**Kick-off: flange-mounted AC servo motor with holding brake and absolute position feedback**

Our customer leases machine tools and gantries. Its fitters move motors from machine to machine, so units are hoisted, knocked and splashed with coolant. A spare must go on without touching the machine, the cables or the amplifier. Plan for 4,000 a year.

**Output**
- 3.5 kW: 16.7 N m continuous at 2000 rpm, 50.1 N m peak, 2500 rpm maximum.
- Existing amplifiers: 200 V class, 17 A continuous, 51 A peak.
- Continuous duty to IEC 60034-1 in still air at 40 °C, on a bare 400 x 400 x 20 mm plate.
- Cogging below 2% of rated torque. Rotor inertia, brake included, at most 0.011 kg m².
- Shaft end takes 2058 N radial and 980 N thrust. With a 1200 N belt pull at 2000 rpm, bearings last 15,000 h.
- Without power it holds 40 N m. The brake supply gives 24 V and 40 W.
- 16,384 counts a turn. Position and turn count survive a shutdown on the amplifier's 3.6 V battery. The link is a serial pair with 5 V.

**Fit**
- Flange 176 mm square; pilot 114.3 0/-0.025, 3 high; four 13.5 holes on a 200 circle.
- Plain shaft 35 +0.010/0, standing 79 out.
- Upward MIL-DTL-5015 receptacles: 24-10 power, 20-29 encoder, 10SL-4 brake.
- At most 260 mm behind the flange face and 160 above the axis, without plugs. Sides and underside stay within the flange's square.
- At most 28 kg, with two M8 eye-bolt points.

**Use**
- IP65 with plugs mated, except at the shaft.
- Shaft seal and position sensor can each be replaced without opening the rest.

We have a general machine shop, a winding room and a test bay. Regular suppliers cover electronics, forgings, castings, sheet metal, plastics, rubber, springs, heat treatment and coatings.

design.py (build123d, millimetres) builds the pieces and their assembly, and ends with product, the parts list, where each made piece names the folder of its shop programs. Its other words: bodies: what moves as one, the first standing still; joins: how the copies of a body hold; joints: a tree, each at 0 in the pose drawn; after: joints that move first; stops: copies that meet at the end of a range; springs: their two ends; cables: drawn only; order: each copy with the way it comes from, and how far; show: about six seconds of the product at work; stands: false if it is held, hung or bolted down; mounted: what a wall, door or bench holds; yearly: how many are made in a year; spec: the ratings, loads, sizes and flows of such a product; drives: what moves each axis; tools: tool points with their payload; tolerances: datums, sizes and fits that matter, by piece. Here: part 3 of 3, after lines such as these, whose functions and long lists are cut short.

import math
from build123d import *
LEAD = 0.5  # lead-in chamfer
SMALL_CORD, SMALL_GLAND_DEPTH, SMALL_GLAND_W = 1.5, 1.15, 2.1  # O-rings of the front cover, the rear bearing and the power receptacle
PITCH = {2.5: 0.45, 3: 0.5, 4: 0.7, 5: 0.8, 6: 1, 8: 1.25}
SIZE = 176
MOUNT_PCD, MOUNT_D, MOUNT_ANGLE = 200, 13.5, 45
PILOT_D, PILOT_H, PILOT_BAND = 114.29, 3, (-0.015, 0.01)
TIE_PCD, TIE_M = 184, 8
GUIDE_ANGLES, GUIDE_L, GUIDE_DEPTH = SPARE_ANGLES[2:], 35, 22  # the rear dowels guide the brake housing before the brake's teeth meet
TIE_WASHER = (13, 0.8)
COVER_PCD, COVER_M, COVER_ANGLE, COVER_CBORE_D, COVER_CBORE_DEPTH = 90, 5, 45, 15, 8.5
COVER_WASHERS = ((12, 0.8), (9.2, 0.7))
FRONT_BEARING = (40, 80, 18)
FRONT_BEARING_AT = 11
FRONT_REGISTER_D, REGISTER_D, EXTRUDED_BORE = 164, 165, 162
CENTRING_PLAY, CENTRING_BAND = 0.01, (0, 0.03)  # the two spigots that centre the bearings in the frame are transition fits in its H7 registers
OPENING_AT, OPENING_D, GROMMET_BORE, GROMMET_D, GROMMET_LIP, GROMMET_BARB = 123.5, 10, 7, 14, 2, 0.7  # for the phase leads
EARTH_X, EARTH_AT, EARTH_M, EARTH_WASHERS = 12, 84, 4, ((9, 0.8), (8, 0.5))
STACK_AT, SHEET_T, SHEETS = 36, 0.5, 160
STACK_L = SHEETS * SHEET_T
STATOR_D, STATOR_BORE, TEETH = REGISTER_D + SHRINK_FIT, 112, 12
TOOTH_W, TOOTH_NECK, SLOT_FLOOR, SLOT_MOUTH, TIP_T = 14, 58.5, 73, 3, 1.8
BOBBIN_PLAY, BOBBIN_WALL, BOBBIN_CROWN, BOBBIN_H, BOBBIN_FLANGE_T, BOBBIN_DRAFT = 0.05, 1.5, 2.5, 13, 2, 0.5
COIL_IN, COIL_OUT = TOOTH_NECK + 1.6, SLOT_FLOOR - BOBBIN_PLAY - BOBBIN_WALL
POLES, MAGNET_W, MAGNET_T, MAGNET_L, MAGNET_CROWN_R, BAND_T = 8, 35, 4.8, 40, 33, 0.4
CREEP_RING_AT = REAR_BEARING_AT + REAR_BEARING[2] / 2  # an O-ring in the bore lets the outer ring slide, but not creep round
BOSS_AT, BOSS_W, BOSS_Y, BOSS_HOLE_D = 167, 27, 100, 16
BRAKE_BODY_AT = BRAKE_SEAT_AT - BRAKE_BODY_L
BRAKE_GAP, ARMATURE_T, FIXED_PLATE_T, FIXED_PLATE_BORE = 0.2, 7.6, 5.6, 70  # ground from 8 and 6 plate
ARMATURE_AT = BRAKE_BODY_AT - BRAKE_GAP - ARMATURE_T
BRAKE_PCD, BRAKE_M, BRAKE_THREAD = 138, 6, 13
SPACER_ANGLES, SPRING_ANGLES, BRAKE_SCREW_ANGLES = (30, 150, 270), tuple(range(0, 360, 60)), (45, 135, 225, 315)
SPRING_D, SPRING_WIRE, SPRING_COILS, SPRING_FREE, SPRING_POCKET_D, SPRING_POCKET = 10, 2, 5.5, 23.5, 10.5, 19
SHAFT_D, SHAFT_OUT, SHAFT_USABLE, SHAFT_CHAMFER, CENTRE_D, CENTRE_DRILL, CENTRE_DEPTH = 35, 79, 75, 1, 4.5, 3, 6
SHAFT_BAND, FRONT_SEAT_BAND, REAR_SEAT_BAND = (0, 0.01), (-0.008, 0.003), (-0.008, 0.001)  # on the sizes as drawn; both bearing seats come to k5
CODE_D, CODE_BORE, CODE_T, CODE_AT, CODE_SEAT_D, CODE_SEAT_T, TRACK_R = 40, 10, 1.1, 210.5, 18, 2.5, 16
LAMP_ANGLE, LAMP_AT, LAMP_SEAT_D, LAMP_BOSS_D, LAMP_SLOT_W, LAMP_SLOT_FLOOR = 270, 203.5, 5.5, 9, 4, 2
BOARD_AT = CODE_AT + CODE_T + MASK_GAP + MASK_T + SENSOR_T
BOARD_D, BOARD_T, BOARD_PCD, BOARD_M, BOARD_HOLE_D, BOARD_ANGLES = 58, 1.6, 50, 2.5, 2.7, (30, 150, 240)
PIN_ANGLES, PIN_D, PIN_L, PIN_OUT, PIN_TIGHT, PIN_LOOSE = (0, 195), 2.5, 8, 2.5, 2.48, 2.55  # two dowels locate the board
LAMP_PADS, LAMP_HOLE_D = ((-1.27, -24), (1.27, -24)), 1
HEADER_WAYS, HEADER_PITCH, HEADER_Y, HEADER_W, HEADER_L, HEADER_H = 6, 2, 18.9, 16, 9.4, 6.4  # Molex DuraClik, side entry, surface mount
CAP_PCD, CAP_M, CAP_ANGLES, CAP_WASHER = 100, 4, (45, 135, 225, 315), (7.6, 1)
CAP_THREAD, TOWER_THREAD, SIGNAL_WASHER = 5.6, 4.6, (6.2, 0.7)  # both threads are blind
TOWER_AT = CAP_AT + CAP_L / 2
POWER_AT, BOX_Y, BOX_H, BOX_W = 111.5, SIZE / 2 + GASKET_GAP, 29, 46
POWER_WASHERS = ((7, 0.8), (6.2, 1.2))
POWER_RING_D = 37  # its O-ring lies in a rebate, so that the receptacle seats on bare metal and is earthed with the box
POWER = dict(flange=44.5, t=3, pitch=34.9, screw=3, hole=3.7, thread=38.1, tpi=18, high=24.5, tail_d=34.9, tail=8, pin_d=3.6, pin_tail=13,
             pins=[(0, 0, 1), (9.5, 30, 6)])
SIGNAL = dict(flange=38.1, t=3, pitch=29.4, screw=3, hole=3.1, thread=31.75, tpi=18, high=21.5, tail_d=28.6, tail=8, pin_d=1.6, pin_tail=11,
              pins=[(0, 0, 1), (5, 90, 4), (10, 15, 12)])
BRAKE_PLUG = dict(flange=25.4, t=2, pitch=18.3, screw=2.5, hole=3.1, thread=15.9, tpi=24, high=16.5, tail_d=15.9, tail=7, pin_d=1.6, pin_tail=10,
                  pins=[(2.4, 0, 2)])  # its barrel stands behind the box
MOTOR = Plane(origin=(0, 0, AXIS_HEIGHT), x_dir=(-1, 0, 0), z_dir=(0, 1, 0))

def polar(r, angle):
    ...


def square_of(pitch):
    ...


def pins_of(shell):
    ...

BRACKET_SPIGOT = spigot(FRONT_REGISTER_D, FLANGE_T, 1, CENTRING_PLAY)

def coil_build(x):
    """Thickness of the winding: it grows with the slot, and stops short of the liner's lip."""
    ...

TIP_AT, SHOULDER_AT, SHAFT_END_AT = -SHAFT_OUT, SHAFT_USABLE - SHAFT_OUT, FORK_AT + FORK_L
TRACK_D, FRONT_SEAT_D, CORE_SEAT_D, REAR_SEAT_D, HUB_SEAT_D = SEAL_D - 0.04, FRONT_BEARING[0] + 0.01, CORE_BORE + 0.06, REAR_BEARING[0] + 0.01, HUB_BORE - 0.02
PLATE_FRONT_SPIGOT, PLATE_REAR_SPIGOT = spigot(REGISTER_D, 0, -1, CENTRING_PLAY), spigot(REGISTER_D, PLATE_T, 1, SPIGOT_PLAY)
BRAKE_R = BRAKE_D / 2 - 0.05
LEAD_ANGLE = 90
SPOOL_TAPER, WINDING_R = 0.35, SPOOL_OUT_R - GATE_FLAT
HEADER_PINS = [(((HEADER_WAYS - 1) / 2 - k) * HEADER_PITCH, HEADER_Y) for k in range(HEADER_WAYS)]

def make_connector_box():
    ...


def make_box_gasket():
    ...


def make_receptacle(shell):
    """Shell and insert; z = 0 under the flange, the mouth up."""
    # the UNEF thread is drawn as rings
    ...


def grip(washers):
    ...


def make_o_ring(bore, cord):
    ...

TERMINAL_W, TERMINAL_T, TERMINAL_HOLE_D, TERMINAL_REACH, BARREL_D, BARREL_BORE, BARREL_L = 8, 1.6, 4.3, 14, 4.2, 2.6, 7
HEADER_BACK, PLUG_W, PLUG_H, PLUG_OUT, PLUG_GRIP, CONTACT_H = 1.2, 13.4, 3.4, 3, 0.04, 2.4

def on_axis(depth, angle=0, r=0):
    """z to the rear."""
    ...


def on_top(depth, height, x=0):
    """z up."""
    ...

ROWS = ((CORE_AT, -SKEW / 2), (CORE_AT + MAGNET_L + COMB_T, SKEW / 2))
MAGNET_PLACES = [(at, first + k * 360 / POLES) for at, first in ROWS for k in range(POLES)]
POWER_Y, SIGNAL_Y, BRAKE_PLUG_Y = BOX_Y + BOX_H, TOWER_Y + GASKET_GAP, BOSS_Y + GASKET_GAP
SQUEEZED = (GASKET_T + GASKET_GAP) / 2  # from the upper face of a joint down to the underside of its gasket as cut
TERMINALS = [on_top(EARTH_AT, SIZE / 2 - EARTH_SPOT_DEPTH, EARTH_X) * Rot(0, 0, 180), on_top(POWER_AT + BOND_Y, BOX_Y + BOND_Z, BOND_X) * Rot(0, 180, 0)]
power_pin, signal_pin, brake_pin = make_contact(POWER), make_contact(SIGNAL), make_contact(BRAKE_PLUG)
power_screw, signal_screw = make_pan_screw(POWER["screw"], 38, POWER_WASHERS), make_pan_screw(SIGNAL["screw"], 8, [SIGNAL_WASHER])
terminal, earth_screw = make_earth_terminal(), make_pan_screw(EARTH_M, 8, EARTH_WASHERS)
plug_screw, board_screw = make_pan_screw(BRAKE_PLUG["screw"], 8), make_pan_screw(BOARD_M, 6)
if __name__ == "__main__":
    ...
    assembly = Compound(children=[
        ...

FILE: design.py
        *[on_top(BOSS_AT + y, BRAKE_PLUG_Y, x) * brake_pin for x, y in pins_of(BRAKE_PLUG)],  # Brake contact
        *[on_top(BOSS_AT + y, BRAKE_PLUG_Y + BRAKE_PLUG["t"], x) * plug_screw for x, y in square_of(BRAKE_PLUG["pitch"])],  # Brake receptacle screw
        *[place * terminal for place in TERMINALS],  # Earth terminal
        *[place * Pos(0, 0, TERMINAL_T) * earth_screw for place in TERMINALS],  # Earth screw
        on_top(POWER_AT, BOX_Y - SQUEEZED) * make_box_gasket(),  # Box gasket-1
        on_top(POWER_AT, BOX_Y) * make_connector_box(),  # Connector box-1
        on_top(POWER_AT, POWER_Y - SMALL_GLAND_DEPTH / 2) * make_o_ring(POWER_RING_D, SMALL_CORD),  # Power O-ring-1
        on_top(POWER_AT, POWER_Y) * make_receptacle(POWER),  # Power receptacle-1
        *[on_top(POWER_AT + y, POWER_Y, x) * power_pin for x, y in pins_of(POWER)],  # Power contact
        *[on_top(POWER_AT + y, POWER_Y + POWER["t"], x) * power_screw for x, y in square_of(POWER["pitch"])],  # Power receptacle screw
    ])


# ---------------------------------------------------------------- The product
def copies(name, count, first=1):
    return [f"{name}-{k}" for k in range(first, first + count)]


def spot(depth, angle=0, r=0):
    return list(on_axis(depth, angle, r).position)


def way(x, y, z):
    return list(MOTOR.x_dir * x + MOTOR.y_dir * y + MOTOR.z_dir * z)

def made(folder, material, finish, **more):
    return {"folder": folder, "material": material, "finish": finish, **more}


def bought(name, material, finish, grams, **more):
    return {"bought": name, "material": material, "finish": finish, "grams": grams, **more}


def sems(name, m, length, washers, grams):
    thread = {"male": True, "d": m, "pitch": PITCH[m], "from": [0, 0, 0], "to": [0, 0, grip(washers) - length]}
    return bought(name, "steel", "blackened steel", grams, threads=[thread])


def held(band, *points):
    """Round faces that are kept within a band, each by a point (r, z) on it."""
    return [{"at": [r, 0, z], "size": list(band)} for r, z in points]


def lands(outline):
    """The middles of a spigot's two lands."""
    return [(outline[k][0], (outline[k][1] + outline[k + 1][1]) / 2) for k in (0, 4)]


def put(names, direction=None, travel=None, **more):
    step = {"put": names if isinstance(names, list) else [names], **more}
    return {**step, "from": direction, "travel": travel} if direction else step


def wire(d, colour, *points):
    return {"d": d, "finish": f"{colour} plastic", "through": [["stator", list(at), list(heading)] for at, heading in points]}


PAINT, FRONT, REAR, ABOVE, BELOW = "#404144 paint", [0, -1, 0], [0, 1, 0], [0, 0, 1], [0, 0, -1]
STACK_END_AT = STACK_AT + STACK_L
PHASES = ((90, "red"), (120, "white"), (60, "blue"))  # first coil and colour of U, V and W
LANE_R, LANE_PITCH, LANE_AT, LINK_D, LEAD_D = 62, 2.6, 133, 2.2, 2.7
# The leads' slack in the connector box: place about the receptacle, height, heading and rise
# Past the grommet U, V and W are 90, 65 and 83 long, and the earth leads 50 and 48: the solder cups lift 12 clear of the box.
PHASE_SLACK = ([(-7.5, 1, 102, -145, 0.3), (-12, -15, 103.5, -70, -0.3), (0, -23.5, 92, 20, -0.6), (9, -14.5, 91, 70, 0.4)],
               [(10, 11, 98.5, -25, 0.3), (17.5, 4.5, 97, -60, -0.6), (16.5, -5, 90.5, -130, -0.4), (8, -10, 90.5, -170, 0.4)],
               [(9.5, 8.5, 104.5, -35, 0.6), (16.5, 0, 105.5, -70, -0.3), (8, -15, 94, -175, -0.5), (-2, -11.5, 92.5, 145, 0.3)])
EARTH_SLACK = ([(-9.5, -24.5, 90.5, 135, 0.1), (-13, -6.5, 89.5, 95, 0), (-11.5, 2.5, 93.5, 60, 1.1)],
               [(-10.5, -23, 100, 140, -0.8), (-10.5, -6.5, 92, 75, 0), (-9.5, -1, 93.5, 85, 0.6)])
BRAKE_LEAD_D, BRAKE_SLACK_R, SIGNAL_WIRE_D, FOLD_Y = 1.8, 78.6, 1.1, 12
PLUG_END = HEADER_Y + HEADER_L - HEADER_BACK + PLUG_OUT


def coil_top(r):
    return STACK_END_AT + BOBBIN_CROWN + coil_build(r)


def link(colour, lane, start, end):
    """From the top of one coil, round the coil ends, down to the top of another."""
    r = LANE_R + lane * LANE_PITCH

    def at(angle, depth, rise=0):
        return spot(depth, angle, r), way(*polar(1, angle + 90), rise)
    over = [at(a, LANE_AT) for a in range(start + 15, end - 14, 15)] if end - start > 30 else [at((start + end) / 2, coil_top(r) + LINK_D + LEAD)]
    rise = 0.6 if end - start > 30 else 0.5
    return wire(LINK_D, colour, at(start, coil_top(r), rise), *over, at(end, coil_top(r), -rise))


def top_point(x, depth, height, heading=ABOVE):
    return on_top(depth, height, x).position, heading


def tail(shell, depth, height, number):
    """The solder cup of a receptacle's contact."""
    x, y = pins_of(shell)[number - 1]
    return top_point(x, depth + y, height - shell["pin_tail"])


def slack(points):
    return [top_point(x, POWER_AT + y, height, [*polar(1, heading), rise]) for x, y, height, heading, rise in points]


def phase_lead(k):
    """From its first coil through the grommet, then round under the receptacle, so that this can be lifted out for soldering."""
    angle, colour = PHASES[k]
    side = (angle - 90) // 30
    x, depth = side * LEAD_D / 2, OPENING_AT + (0.8 if side else -1.6)
    start = [top_point(0, depth, COIL_OUT)]
    if side:
        start = [((on_axis(depth, angle) * Pos(COIL_OUT, -side * TOOTH_W)).position, [-side, 0, 0.8]),
                 top_point(x + side * 8, depth, COIL_OUT + BOBBIN_FLANGE_T + LEAD_D / 2 + 0.2, [-side, 0, 0.15])]
    return wire(LEAD_D, colour, *start, top_point(x, depth, REGISTER_D / 2 + 2), top_point(x, depth, SIZE / 2 - 1), *slack(PHASE_SLACK[k]),
                tail(POWER, POWER_AT, POWER_Y, 7 - k))


def earth_lead(k):
    """From the terminal on the frame, or the one in the box, to the earth contact, whose cup takes both."""
    in_barrel = [((TERMINALS[k] * Pos(reach, 0, BARREL_D / 2)).position, [-1, 0, 0]) for reach in (TERMINAL_REACH - 2, TERMINAL_REACH)]
    return wire(LEAD_D, "green", *in_barrel, *slack(EARTH_SLACK[k]), tail(POWER, POWER_AT, POWER_Y, 4))


def brake_lead(number):
    """Out of the slot, and in a loop between brake and housing, which is the slack for soldering."""
    side, out = 1 if pins_of(BRAKE_PLUG)[number - 1][0] > 0 else -1, BRAKE_BODY_AT + 3.5

    def round_body(turn, depth, along, rearward):
        angle = LEAD_ANGLE + side * turn
        return spot(depth, angle, BRAKE_SLACK_R), way(*polar(along, angle + side * 90), rearward)
    return wire(BRAKE_LEAD_D, "yellow", top_point(side, out, WINDING_R), top_point(side, out, BRAKE_R - 4.5),
                round_body(5, out, 1, 0), round_body(13, out, 1, 0), round_body(17, out + 5.5, 0, 1), round_body(13, out + 11, -1, 0),
                round_body(5.5, out + 6, -1, -0.8), tail(BRAKE_PLUG, BOSS_AT, BRAKE_PLUG_Y, number))


def signal_wire(x, colour, number):
    """Folded behind the board, so that the cover can be drawn back far enough to reach the plug."""
    depth, bend = BOARD_AT + BOARD_T + CONTACT_H, 3 * SIGNAL_WIRE_D
    fold = [(0, PLUG_END, ABOVE), (1, PLUG_END + bend, REAR), (2, PLUG_END, BELOW), (2, FOLD_Y, BELOW), (3, FOLD_Y - bend, REAR), (4, FOLD_Y, ABOVE),
            (4, PLUG_END + bend, ABOVE)]
    return wire(SIGNAL_WIRE_D, colour, *[top_point(-x, depth + k * bend, height, heading) for k, height, heading in fold],
                tail(SIGNAL, TOWER_AT, SIGNAL_Y, number))


# Supplies, all from outside through the three receptacles; their fuses, and the battery, are in the cabinet:
#   motor: amplifier output, three phases of 200 V class, 17 A rated and 51 A peak; three contacts to leads U, V, W (2.5 mm2); the fourth
#     is the earth, with a lead to the frame and one to the connector box, each on a screw of its own.
#     The four coils of a phase lie in parallel between its links and the star links; 1.03 N m an ampere when hot, 128 V at 2000 rpm
#   brake: 24 V DC, 1.4 A, from the cabinet's brake relay and surge absorber; two leads (0.75 mm2) to the coil, no polarity
#   encoder: 5 V, 0.15 A and a 3.6 V battery from the amplifier; six wires to the board's plug (5 V, 0 V, serial pair, battery, shield);
#     an SM712 array at the plug guards the serial pair against discharges
#   infrared LED: 13 mA from the board, by two wires; it and the optical sensor are dead without the 5 V
#   turn counter: two magnetic latches on the board and the sleeping controller, about 15 uA from the battery
# The cabinet's stop button drops the amplifier's contactor and the brake relay, and the springs apply the brake.
# Links and leads are laced to the bobbins' posts and varnished with the coils, and each solder cup has a sleeve; neither is drawn
cables = [
    *[phase_lead(k) for k in range(len(PHASES))],
    *[earth_lead(k) for k in range(len(TERMINALS))],
    *[link(colour, k, first + turn, first + turn + 90) for k, (first, colour) in enumerate(PHASES) for turn in (-90, 0, 90)],
    *[link("grey", len(PHASES), first, first + 30) for first in range(0, 330, 30)],  # the star point
    brake_lead(1), brake_lead(2),
    *[signal_wire(x, colour, number) for (x, _), colour, number in zip(HEADER_PINS, ("red", "black", "blue", "white", "orange", "green"), range(11, 5, -1))],
    *[wire(0.7, colour, ((on_axis(LAMP_AT) * Pos(x, -TRACK_R)).position, FRONT), ((on_axis(LAMP_AT - 3) * Pos(x, (y - TRACK_R) / 2)).position, BELOW),
           ((on_axis(LAMP_AT + 1) * Pos(x, y)).position, REAR), ((on_axis(BOARD_AT) * Pos(x, y)).position, REAR))
      for (x, y), colour in zip(LAMP_PADS, ("red", "black"))],
]

LAMINATIONS, BOBBINS, COILS, MAGNETS = copies("Lamination", SHEETS), copies("Bobbin half", 2 * TEETH), copies("Stator coil", TEETH), copies("Magnet", len(MAGNET_PLACES))
BANDS, GUIDES, BOARD_DOWELS = copies("Magnet band", len(ROWS)), copies("Rear dowel", len(GUIDE_ANGLES)), copies("Board dowel", len(PIN_ANGLES))
POWER_UNIT = ["Power receptacle-1", *copies("Power contact", len(pins_of(POWER)))]
SIGNAL_UNIT = ["Encoder receptacle-1", *copies("Encoder contact", len(pins_of(SIGNAL)))]
BRAKE_UNIT = ["Brake receptacle-1", *copies("Brake contact", len(pins_of(BRAKE_PLUG)))]
POWER_NAME = "box receptacle MS3102E24-10P, 7 contacts, 46 A, 500 V"
SIGNAL_NAME = "box receptacle MS3102E20-29P, 17 contacts, 13 A"
BRAKE_NAME = "box receptacle MS3102E10SL-4P, 2 contacts, 13 A"

product = {
    "name": "AC servo motor, 3.5 kW, with brake",
    "yearly": 4000,
    "pieces": {
        "Frame": made("frame", "aluminium 6063-T6", PAINT),
        "Front bracket": made("front_bracket", "aluminium A356", "aluminium"),  # bright where it is turned; its cast edges are painted black
        "Front cover": made("front_cover", "aluminium 6061-T6", "aluminium"),
        "Lamination": made("lamination", "electrical steel M400-50A", "steel"),
        "Bobbin half": made("bobbin_half", "PPS-GF40", "#e6d9b4 plastic"),  # for the class F winding; V0 by nature
        "Shaft": made("shaft", "steel C45", "bright steel"),
        "Rotor core": made("rotor_core", "steel C45", "steel"),
        "Magnet comb": made("magnet_comb", "PBT-GF30 V0", "#e6d9b4 plastic"),
        "Rear plate": made("rear_plate", "aluminium A380", PAINT),
        "Brake housing": made("brake_housing", "aluminium A356", PAINT),
        "Brake body": made("brake_body", "mild steel S235", "zinc steel"),
        "Brake spool": made("brake_spool", "PBT-GF30 V0", "#e6d9b4 plastic"),
        "Armature": made("armature", "mild steel S235", "blackened steel"),
        "Fixed plate": made("fixed_plate", "mild steel S235", "blackened steel"),
        "Brake spacer": made("brake_spacer", "free-cutting steel 11SMnPb30", "blackened steel"),
        "Brake spring": made("brake_spring", "spring steel", "blackened steel"),
        "Brake disc": made("brake_disc", "steel C45", "steel"),
        "Brake lining": made("brake_lining", "bakelite", "#5a4a3a plastic"),  # a phenolic holding-brake compound, static friction 0.35 or more
        "Brake hub": made("brake_hub", "steel C45", "blackened steel"),
        "Coupling fork": made("coupling_fork", "sintered steel", "steel"),
        "Coupling cross": made("coupling_cross", "PPS-GF40", "black plastic", flexible=True),  # a bearing grade with PTFE, which runs dry and keeps its spring at 100 C
        "Encoder shaft": made("encoder_shaft", "stainless steel 303", "stainless steel"),
        "Encoder base": made("encoder_base", "aluminium A380", "aluminium"),
        "Encoder board": made("encoder_board", "FR4", "green plastic"),
        "Encoder cover": made("encoder_cover", "aluminium A380", PAINT),
        "Connector box": made("connector_box", "aluminium A380", PAINT),
        "Box gasket": made("box_gasket", "rubber NBR", "black rubber"),
        "Cover gasket": made("cover_gasket", "rubber NBR", "black rubber"),
        "Stator coil": bought("enamelled copper wire 0.95, class F, 72 turns wound on the tooth", "copper", "copper", 103),
        "Brake coil": bought("enamelled copper wire 0.52, class F, 645 turns wound on the spool, 24 V 34 W", "copper", "copper", 400),
        "Potting": bought("epoxy potting resin", "epoxy resin", "black plastic", 10),
        "Magnet": bought("sintered NdFeB arc magnet N42SH, 40 x 35 x 4.8, unmagnetised", "neodymium", "nickel", 44),
        "Turn magnet": bought("NdFeB disc magnet N35SH, 6 x 3, magnetised across its diameter", "neodymium", "nickel", 0.6),
        "Magnet band": bought("glass-fibre banding tape, 0.4, resin-filled", "glass fibre", "#d9d2a0 plastic", 10),
        "Front bearing inner": bought("ball bearing 6208-2RZ, 40 x 80 x 18, sealed without contact", "bearing steel", "bright steel", 110),
        "Front bearing outer": bought("ball bearing 6208-2RZ, 40 x 80 x 18, sealed without contact", "bearing steel", "bright steel", 260),
        "Rear bearing inner": bought("ball bearing 6206-2RZ, 30 x 62 x 16, sealed without contact", "bearing steel", "bright steel", 60),
        "Rear bearing outer": bought("ball bearing 6206-2RZ, 30 x 62 x 16, sealed without contact", "bearing steel", "bright steel", 140),
        "Encoder bearing inner": {"bought": "BEARING 688"},
        "Encoder bearing outer": {"bought": "BEARING 688"},
        "Oil seal": bought("rotary shaft seal 40 x 60 x 8, type A, FKM", "rubber", "black rubber", 26),
        "Front O-ring": {"bought": "ORING 161x2", "finish": "black rubber"},
        "Rear O-ring": {"bought": "ORING 162x2", "finish": "black rubber"},
        "Cover O-ring": {"bought": "ORING 105x1.5", "finish": "black rubber"},
        "Bearing O-ring": {"bought": "ORING 62x1.5", "finish": "black rubber"},
        "Screw O-ring": {"bought": "ORING 6x1.5", "finish": "black rubber"},
        "Power O-ring": {"bought": "ORING 37x1.5", "finish": "black rubber"},
        "Grommet": bought("silicone push-in grommet for a 10 mm hole, 10 x 7, 5.5 mm panel", "silicone", "black rubber", 0.6, flexible=True),
        "Bonded seal ring": bought("bonded seal M6, 6.7 x 11 x 1, nitrile, 400 bar", "zinc steel", "zinc steel", 0.32),
        "Bonded seal lip": bought("bonded seal M6, 6.7 x 11 x 1, nitrile, 400 bar", "rubber", "black rubber", 0.023),
        "Wave washer": bought("wave spring washer for bearing 6206, 61.6 x 52.3 x 0.7, 120 N", "spring steel", "bright steel", 4.6),
        "Encoder wave washer": bought("wave spring washer for bearing 625, 15.6 x 12.8 x 0.2, 20 N", "spring steel", "bright steel", 0.1, flexible=True),
        "Hub key": bought("parallel key DIN6885 A 8 x 7 x 20, steel C45", "steel C45", "bright steel", 8),
        "Bearing circlip": bought("shaft circlip DIN 471 40 x 1.75, groove 37.5 x 1.85", "spring steel", "blackened spring steel", 6),
        "Hub circlip": bought("shaft circlip DIN 471 25 x 1.2, groove 23.9 x 1.3", "spring steel", "blackened spring steel", 1.8),
        "Front dowel": {"bought": "ISO2338 8x16"},
        "Rear dowel": {"bought": "ISO2338 8x35"},
        "Board dowel": {"bought": "ISO2338 2.5x8"},
        "Code disc": bought("chrome-on-glass code disc 40 x 10 x 1.1, absolute, 16384 counts, tracks within 0.03 of the bore", "glass", "clear", 3.2),
        "Mask": bought("chrome-on-glass reticle 5 x 5 x 0.5", "glass", "clear", 0.03),
        # the sensor is ordered as a set with its disc and mask; its pin-out is the maker's own
        "Optical sensor": bought("absolute encoder chip with photodiodes, amplifiers and serial output, 5 x 5, 3.3 V 10 mA, for 125 C", "epoxy", "black plastic", 0.08),
        "Infrared LED": bought("infrared LED for encoders, 850 nm, TO-46 with glass lens and isolated case, 20 mA, for 125 C", "kovar and glass", "nickel", 0.3),
        "Board socket": bought("board connector, Molex DuraClik header 502352-0600, 6 ways, 3 A, for 125 C", "high-temperature polyamide", "white plastic", 0.9),
        "Board plug": bought("cable connector, Molex DuraClik plug 560123-0600, 6 ways, 3 A, for 125 C", "PBT", "white plastic", 0.6),
        "Power receptacle": bought(POWER_NAME, "aluminium", "#33322c paint", 52),
        "Power contact": bought(POWER_NAME, "brass", "silver", 2.8),
        "Encoder receptacle": bought(SIGNAL_NAME, "aluminium", "#33322c paint", 36),
        "Encoder contact": bought(SIGNAL_NAME, "brass", "silver", 0.5),
        "Brake receptacle": bought(BRAKE_NAME, "aluminium", "#33322c paint", 9),
        "Brake contact": bought(BRAKE_NAME, "brass", "silver", 0.4),
        "Encoder receptacle gasket": bought("flange gasket for receptacle shell 20, NBR", "rubber", "black rubber", 0.6),
        "Brake receptacle gasket": bought("flange gasket for receptacle shell 10SL, NBR", "rubber", "black rubber", 0.3),
        "Earth terminal": bought("bare ring terminal 2.5 mm2, M4", "copper, tinned", "tin", 1.2),
        "Bracket screw": sems("socket cap screw M8 x 25, class 12.9, with captive lock washer", TIE_M, 25, [TIE_WASHER], 17),
        "Housing screw": sems("socket cap screw M8 x 60, class 12.9, with captive lock washer", TIE_M, 60, [TIE_WASHER], 31),
        "Cover screw": sems("socket cap screw M5 x 16, class 12.9, with captive spring and plain washers", COVER_M, 16, COVER_WASHERS, 5.3),
        "Power receptacle screw": sems("pan head screw M3 x 38 with captive spring and plain washers", POWER["screw"], 38, POWER_WASHERS, 2.7),
        "Encoder cover screw": sems("socket cap screw M4 x 10 with captive lock washer", CAP_M, 10, [CAP_WASHER], 2.1),
        "Encoder receptacle screw": sems("pan head screw M3 x 8 with captive lock washer", SIGNAL["screw"], 8, [SIGNAL_WASHER], 0.8),
        "Earth screw": {**sems("pan head screw M4 x 8 with captive toothed and plain washers", EARTH_M, 8, EARTH_WASHERS, 2), "finish": "zinc steel"},
        # the screws below have no lock washer and go in with thread-locker, which is not listed
        "Brake screw": {"bought": "ISO4762 M6x16", "finish": "blackened steel"},
        "Plate screw": {"bought": "ISO10642 M5x30", "finish": "blackened steel"},
        "Base screw": {"bought": "ISO4762 M3x8", "finish": "blackened steel"},
        "Brake receptacle screw": {"bought": "ISO7045 M2.5x8", "finish": "blackened steel"},
        "Board screw": {"bought": "ISO7045 M2.5x6"},
    },
    "bodies": {
        "stator": ["Frame-1"],
        "rotor": ["Shaft-1", "Rotor core-1", "Magnet comb-1", *MAGNETS, *BANDS, "Front bearing inner-1", "Bearing circlip-1", "Rear bearing inner-1", "Hub key-1",
                  "Brake hub-1", "Hub circlip-1", "Brake disc-1", *copies("Brake lining", 2), *copies("Coupling fork", 2), "Coupling cross-1", "Encoder shaft-1",
                  *copies("Encoder bearing inner", 2), "Code disc-1", "Turn magnet-1"],
        "armature": ["Armature-1"],
    },
    "joins": [
        *[[a, b, "glue"] for a, b in zip(LAMINATIONS, LAMINATIONS[1:])],  # bonding varnish, baked in the stacking jig
        *[[name, "Frame-1", "press"] for name in LAMINATIONS],  # the frame is shrunk on
        *[[name, bobbin, "tie"] for k, name in enumerate(COILS) for bobbin in BOBBINS[k::TEETH]],
        ["Rotor core-1", "Shaft-1", "press"],  # shrunk on, before the magnets
        *[[name, "Rotor core-1", "glue"] for name in ["Magnet comb-1", *MAGNETS]],
        *[[BANDS[k // POLES], name, "glue"] for k, name in enumerate(MAGNETS)],
        ["Front bearing inner-1", "Shaft-1", "press"], ["Rear bearing inner-1", "Shaft-1", "press"],
        ["Oil seal-1", "Front cover-1", "press"], *[[name, "Frame-1", "press"] for name in ["Front dowel-1", *GUIDES]],
        *[[name, "Encoder base-1", "press"] for name in BOARD_DOWELS],
        ["Grommet-1", "Frame-1", "snap"], ["Bearing circlip-1", "Shaft-1", "snap"], ["Hub circlip-1", "Shaft-1", "snap"],
        *[[name, "Brake disc-1", "glue"] for name in copies("Brake lining", 2)],
        ["Brake coil-1", "Brake spool-1", "tie"], ["Potting-1", "Brake body-1", "glue"], ["Potting-1", "Brake spool-1", "glue"],
        ["Coupling fork-1", "Shaft-1", "glue"], ["Coupling fork-2", "Encoder shaft-1", "glue"],  # each on its flat
        *[[name, "Encoder shaft-1", "glue"] for name in copies("Encoder bearing inner", 2)],  # bonded under the washer's preload
        *[[name, "Encoder base-1", "glue"] for name in copies("Encoder bearing outer", 2)], ["Turn magnet-1", "Encoder shaft-1", "glue"],
        ["Code disc-1", "Encoder shaft-1", "glue"], ["Infrared LED-1", "Encoder base-1", "glue"], ["Mask-1", "Optical sensor-1", "glue"],
        ["Optical sensor-1", "Encoder board-1", "solder"], ["Board socket-1", "Encoder board-1", "solder"],
        ["Board plug-1", "Board socket-1", "press"],  # gripped by its contacts; its latch is left out
    ],
    "joints": [
        {"name": "brake", "type": "slide", "on": "stator", "moves": "armature", "at": spot(ARMATURE_AT), "axis": REAR, "range": [0, BRAKE_GAP]},
        {"name": "shaft", "type": "hinge", "on": "stator", "moves": "rotor", "at": spot(FRONT_BEARING_AT), "axis": FRONT, "after": {"brake": BRAKE_GAP}},
    ],
    "stops": [{"joint": "brake", "at": 0, "between": ["Armature-1", "Brake lining-2"]},
              {"joint": "brake", "at": BRAKE_GAP, "between": ["Armature-1", "Brake body-1"]}],
    "springs": [{"copy": name, "from": ["armature", spot(BRAKE_BODY_AT - BRAKE_GAP, a, BRAKE_PCD / 2)],
                 "to": ["stator", spot(BRAKE_BODY_AT + SPRING_POCKET, a, BRAKE_PCD / 2)]}
                for name, a in zip(copies("Brake spring", len(SPRING_ANGLES)), SPRING_ANGLES)],
    "drives": [{"joint": "shaft", "by": ["Stator coil-1", "Magnet-1"], "rated": 16.7, "peak": 50.1, "speed": 15000, "brake": True}],
    "tools": [{"on": "Shaft-1", "at": spot(TIP_AT), "payload_kg": 210}],
    "cables": cables,
    "order": [
        put("Frame-1"),
        {"group": "stator", "steps": [
            put(LAMINATIONS[0]), *[put(name, REAR, 5) for name in LAMINATIONS[1:]],
            put(BOBBINS[:TEETH], FRONT, 45), put(BOBBINS[TEETH:], REAR, 45), put(COILS, in_place="wound")]},
        put("@stator", REAR, 120), put("Grommet-1", ABOVE, 10),  # into the frame at 160 C, first coil under the opening; the angle is not critical
        put("Front dowel-1", FRONT, 12), put(GUIDES, REAR, 12),
        {"group": "rotor", "steps": [
            put("Shaft-1"), put("Rotor core-1", REAR, 150), put("Magnet comb-1", REAR, 130),
            *[put(name, way(*polar(1, a), 0), 15) for name, (_, a) in zip(MAGNETS, MAGNET_PLACES)],
            put(BANDS, in_place="wound"),  # then the rotor is magnetised and balanced
            put(["Rear bearing inner-1", "Rear bearing outer-1"], REAR, 70),
            {"group": "bracket", "steps": [
                put("Front bracket-1"), put(["Front bearing inner-1", "Front bearing outer-1"], FRONT, 35), put("Front O-ring-1", in_place="opened")]},
            put("@bracket", FRONT, 120), put("Bearing circlip-1", FRONT, 95),  # pressed on by a sleeve on the inner ring
            {"group": "cover", "steps": [
                put("Front cover-1"), put("Oil seal-1", FRONT, 12), put("Cover O-ring-1", REAR, 6), put(copies("Screw O-ring", 4), REAR, 6)]},
            put("@cover", FRONT, 95), put(copies("Cover screw", 4), FRONT, 40)]},
        put("@rotor", FRONT, 170), put(copies("Bracket screw", 4), FRONT, 40),
        put("Wave washer-1", REAR, 50),
        {"group": "plate", "steps": [put("Rear plate-1"), put([*copies("Rear O-ring", 2), "Bearing O-ring-1"], in_place="opened")]},
        put("@plate", REAR, 70),
        put("Hub key-1", way(1, 0, 0), 10), put("Brake hub-1", REAR, 40), put("Hub circlip-1", REAR, 25), put("Coupling fork-1", REAR, 12),
        {"group": "brake", "steps": [
            put("Brake body-1"),
            {"group": "spool", "steps": [put("Brake spool-1"), put("Brake coil-1", in_place="wound")]}, put("@spool", FRONT, 22),
            put("Potting-1", in_place="poured"), put(copies("Brake spring", len(SPRING_ANGLES)), FRONT, 22),
            put("Armature-1", FRONT, 10), put(copies("Brake spacer", 3), FRONT, 15),
            {"group": "disc", "steps": [put("Brake disc-1"), put("Brake lining-1", FRONT, 5), put("Brake lining-2", REAR, 5)]}, put("@disc", FRONT, 10),
            put("Fixed plate-1", FRONT, 10), put(copies("Plate screw", 3), FRONT, 35),
            put("Brake housing-1", REAR, 50), *[put([f"Bonded seal ring-{k}", f"Bonded seal lip-{k}"], REAR, 8) for k in range(1, 5)],
            put(copies("Brake screw", 4), REAR, 25),
            put("Brake receptacle gasket-1", ABOVE, 5), put(BRAKE_UNIT, ABOVE, 15), put(copies("Brake receptacle screw", 4), ABOVE, 25)]},
        put("@brake", REAR, 50), put(copies("Housing screw", 4), REAR, 80),  # on the two dowels, coil powered: the pointed teeth find the disc
        put("Coupling cross-1", REAR, 20),
        {"group": "encoder", "steps": [
            put("Encoder base-1"), put(BOARD_DOWELS, REAR, 8), put("Infrared LED-1", REAR, 15),
            {"group": "spindle", "steps": [
                put("Encoder shaft-1"), put(["Encoder bearing inner-2", "Encoder bearing outer-2"], FRONT, 22), put("Encoder wave washer-1", FRONT, 18),
                put(["Encoder bearing inner-1", "Encoder bearing outer-1"], FRONT, 16)]},
            put("@spindle", REAR, 30), put("Coupling fork-2", FRONT, 12), put("Turn magnet-1", REAR, 6),
            # The spindle turns under a microscope, and the disc is pushed until its tracks run true within 0.003 (half a count); then light cures its glue.
            put("Code disc-1", REAR, 8),
            # The mask is set likewise, within 0.01 of its place from the board's two dowel holes.
            {"group": "board", "steps": [put("Encoder board-1"), put("Optical sensor-1", FRONT, 5), put("Mask-1", FRONT, 5), put("Board socket-1", REAR, 8)]},
            put("@board", REAR, 10), put(copies("Board screw", 3), REAR, 12)]},
        put("@encoder", REAR, 15), put(copies("Base screw", 3), REAR, 30), put("Board plug-1", ABOVE, 10),
        {"group": "cap", "steps": [
            put("Encoder cover-1"), put("Encoder receptacle gasket-1", ABOVE, 5), put(SIGNAL_UNIT, ABOVE, 15), put(copies("Encoder receptacle screw", 4), ABOVE, 30)]},
        put("Cover gasket-1", REAR, 30), put("@cap", REAR, 30), put(copies("Encoder cover screw", 4), REAR, 50),
        put("Earth terminal-1", ABOVE, 10), put("Earth screw-1", ABOVE, 12),
        {"group": "box", "steps": [put("Connector box-1"), put("Earth terminal-2", BELOW, 20), put("Earth screw-2", BELOW, 25)]},
        put("Box gasket-1", ABOVE, 10), put("@box", ABOVE, 12),
        put("Power O-ring-1", ABOVE, 5), put(POWER_UNIT, ABOVE, 18), put(copies("Power receptacle screw", 4), ABOVE, 60),
    ],
    "show": [{"move": {"brake": BRAKE_GAP}, "seconds": 0.4}, {"move": {"shaft": 90}, "seconds": 0.8}, {"move": {"shaft": -90}, "seconds": 1},
             {"move": {"shaft": 1080}, "seconds": 3.4, "steady": True}, {"move": {"brake": 0}, "seconds": 0.4}],
    "tolerances": {
        "Shaft": {"features": [*held(SHAFT_BAND, (SHAFT_D / 2, TIP_AT / 2)), *held(FRONT_SEAT_BAND, (FRONT_SEAT_D / 2, FRONT_BEARING_AT + FRONT_BEARING[2] / 2)),
                               *held(REAR_SEAT_BAND, (REAR_SEAT_D / 2, CREEP_RING_AT))]},
        "Front bracket": {"features": [*held(PILOT_BAND, (PILOT_D / 2, -PILOT_H / 2)), *held(CENTRING_BAND, *lands(BRACKET_SPIGOT))]},
        "Rear plate": {"features": held(CENTRING_BAND, *lands(PLATE_FRONT_SPIGOT))},
    },
    "stands": False, "mounted": ["Front bracket-1"],  # bolted to its machine by the flange
    "spec": {"size": [176, 314, 230], "grams": 25000, "volts": 200, "watts": 3500, "ip": 65,  # with the plugs mated, and except at the shaft
             "mates": [["Front bracket-1", f"PCD {MOUNT_PCD}"]],
             "loads": [{"on": "Shaft-1", "newtons": 2058, "way": BELOW, "at": spot(TIP_AT)}, {"on": "Shaft-1", "newtons": 980, "way": REAR, "at": spot(TIP_AT)},
                       {"joint": "shaft", "newton_metres": 50.1}]},
}
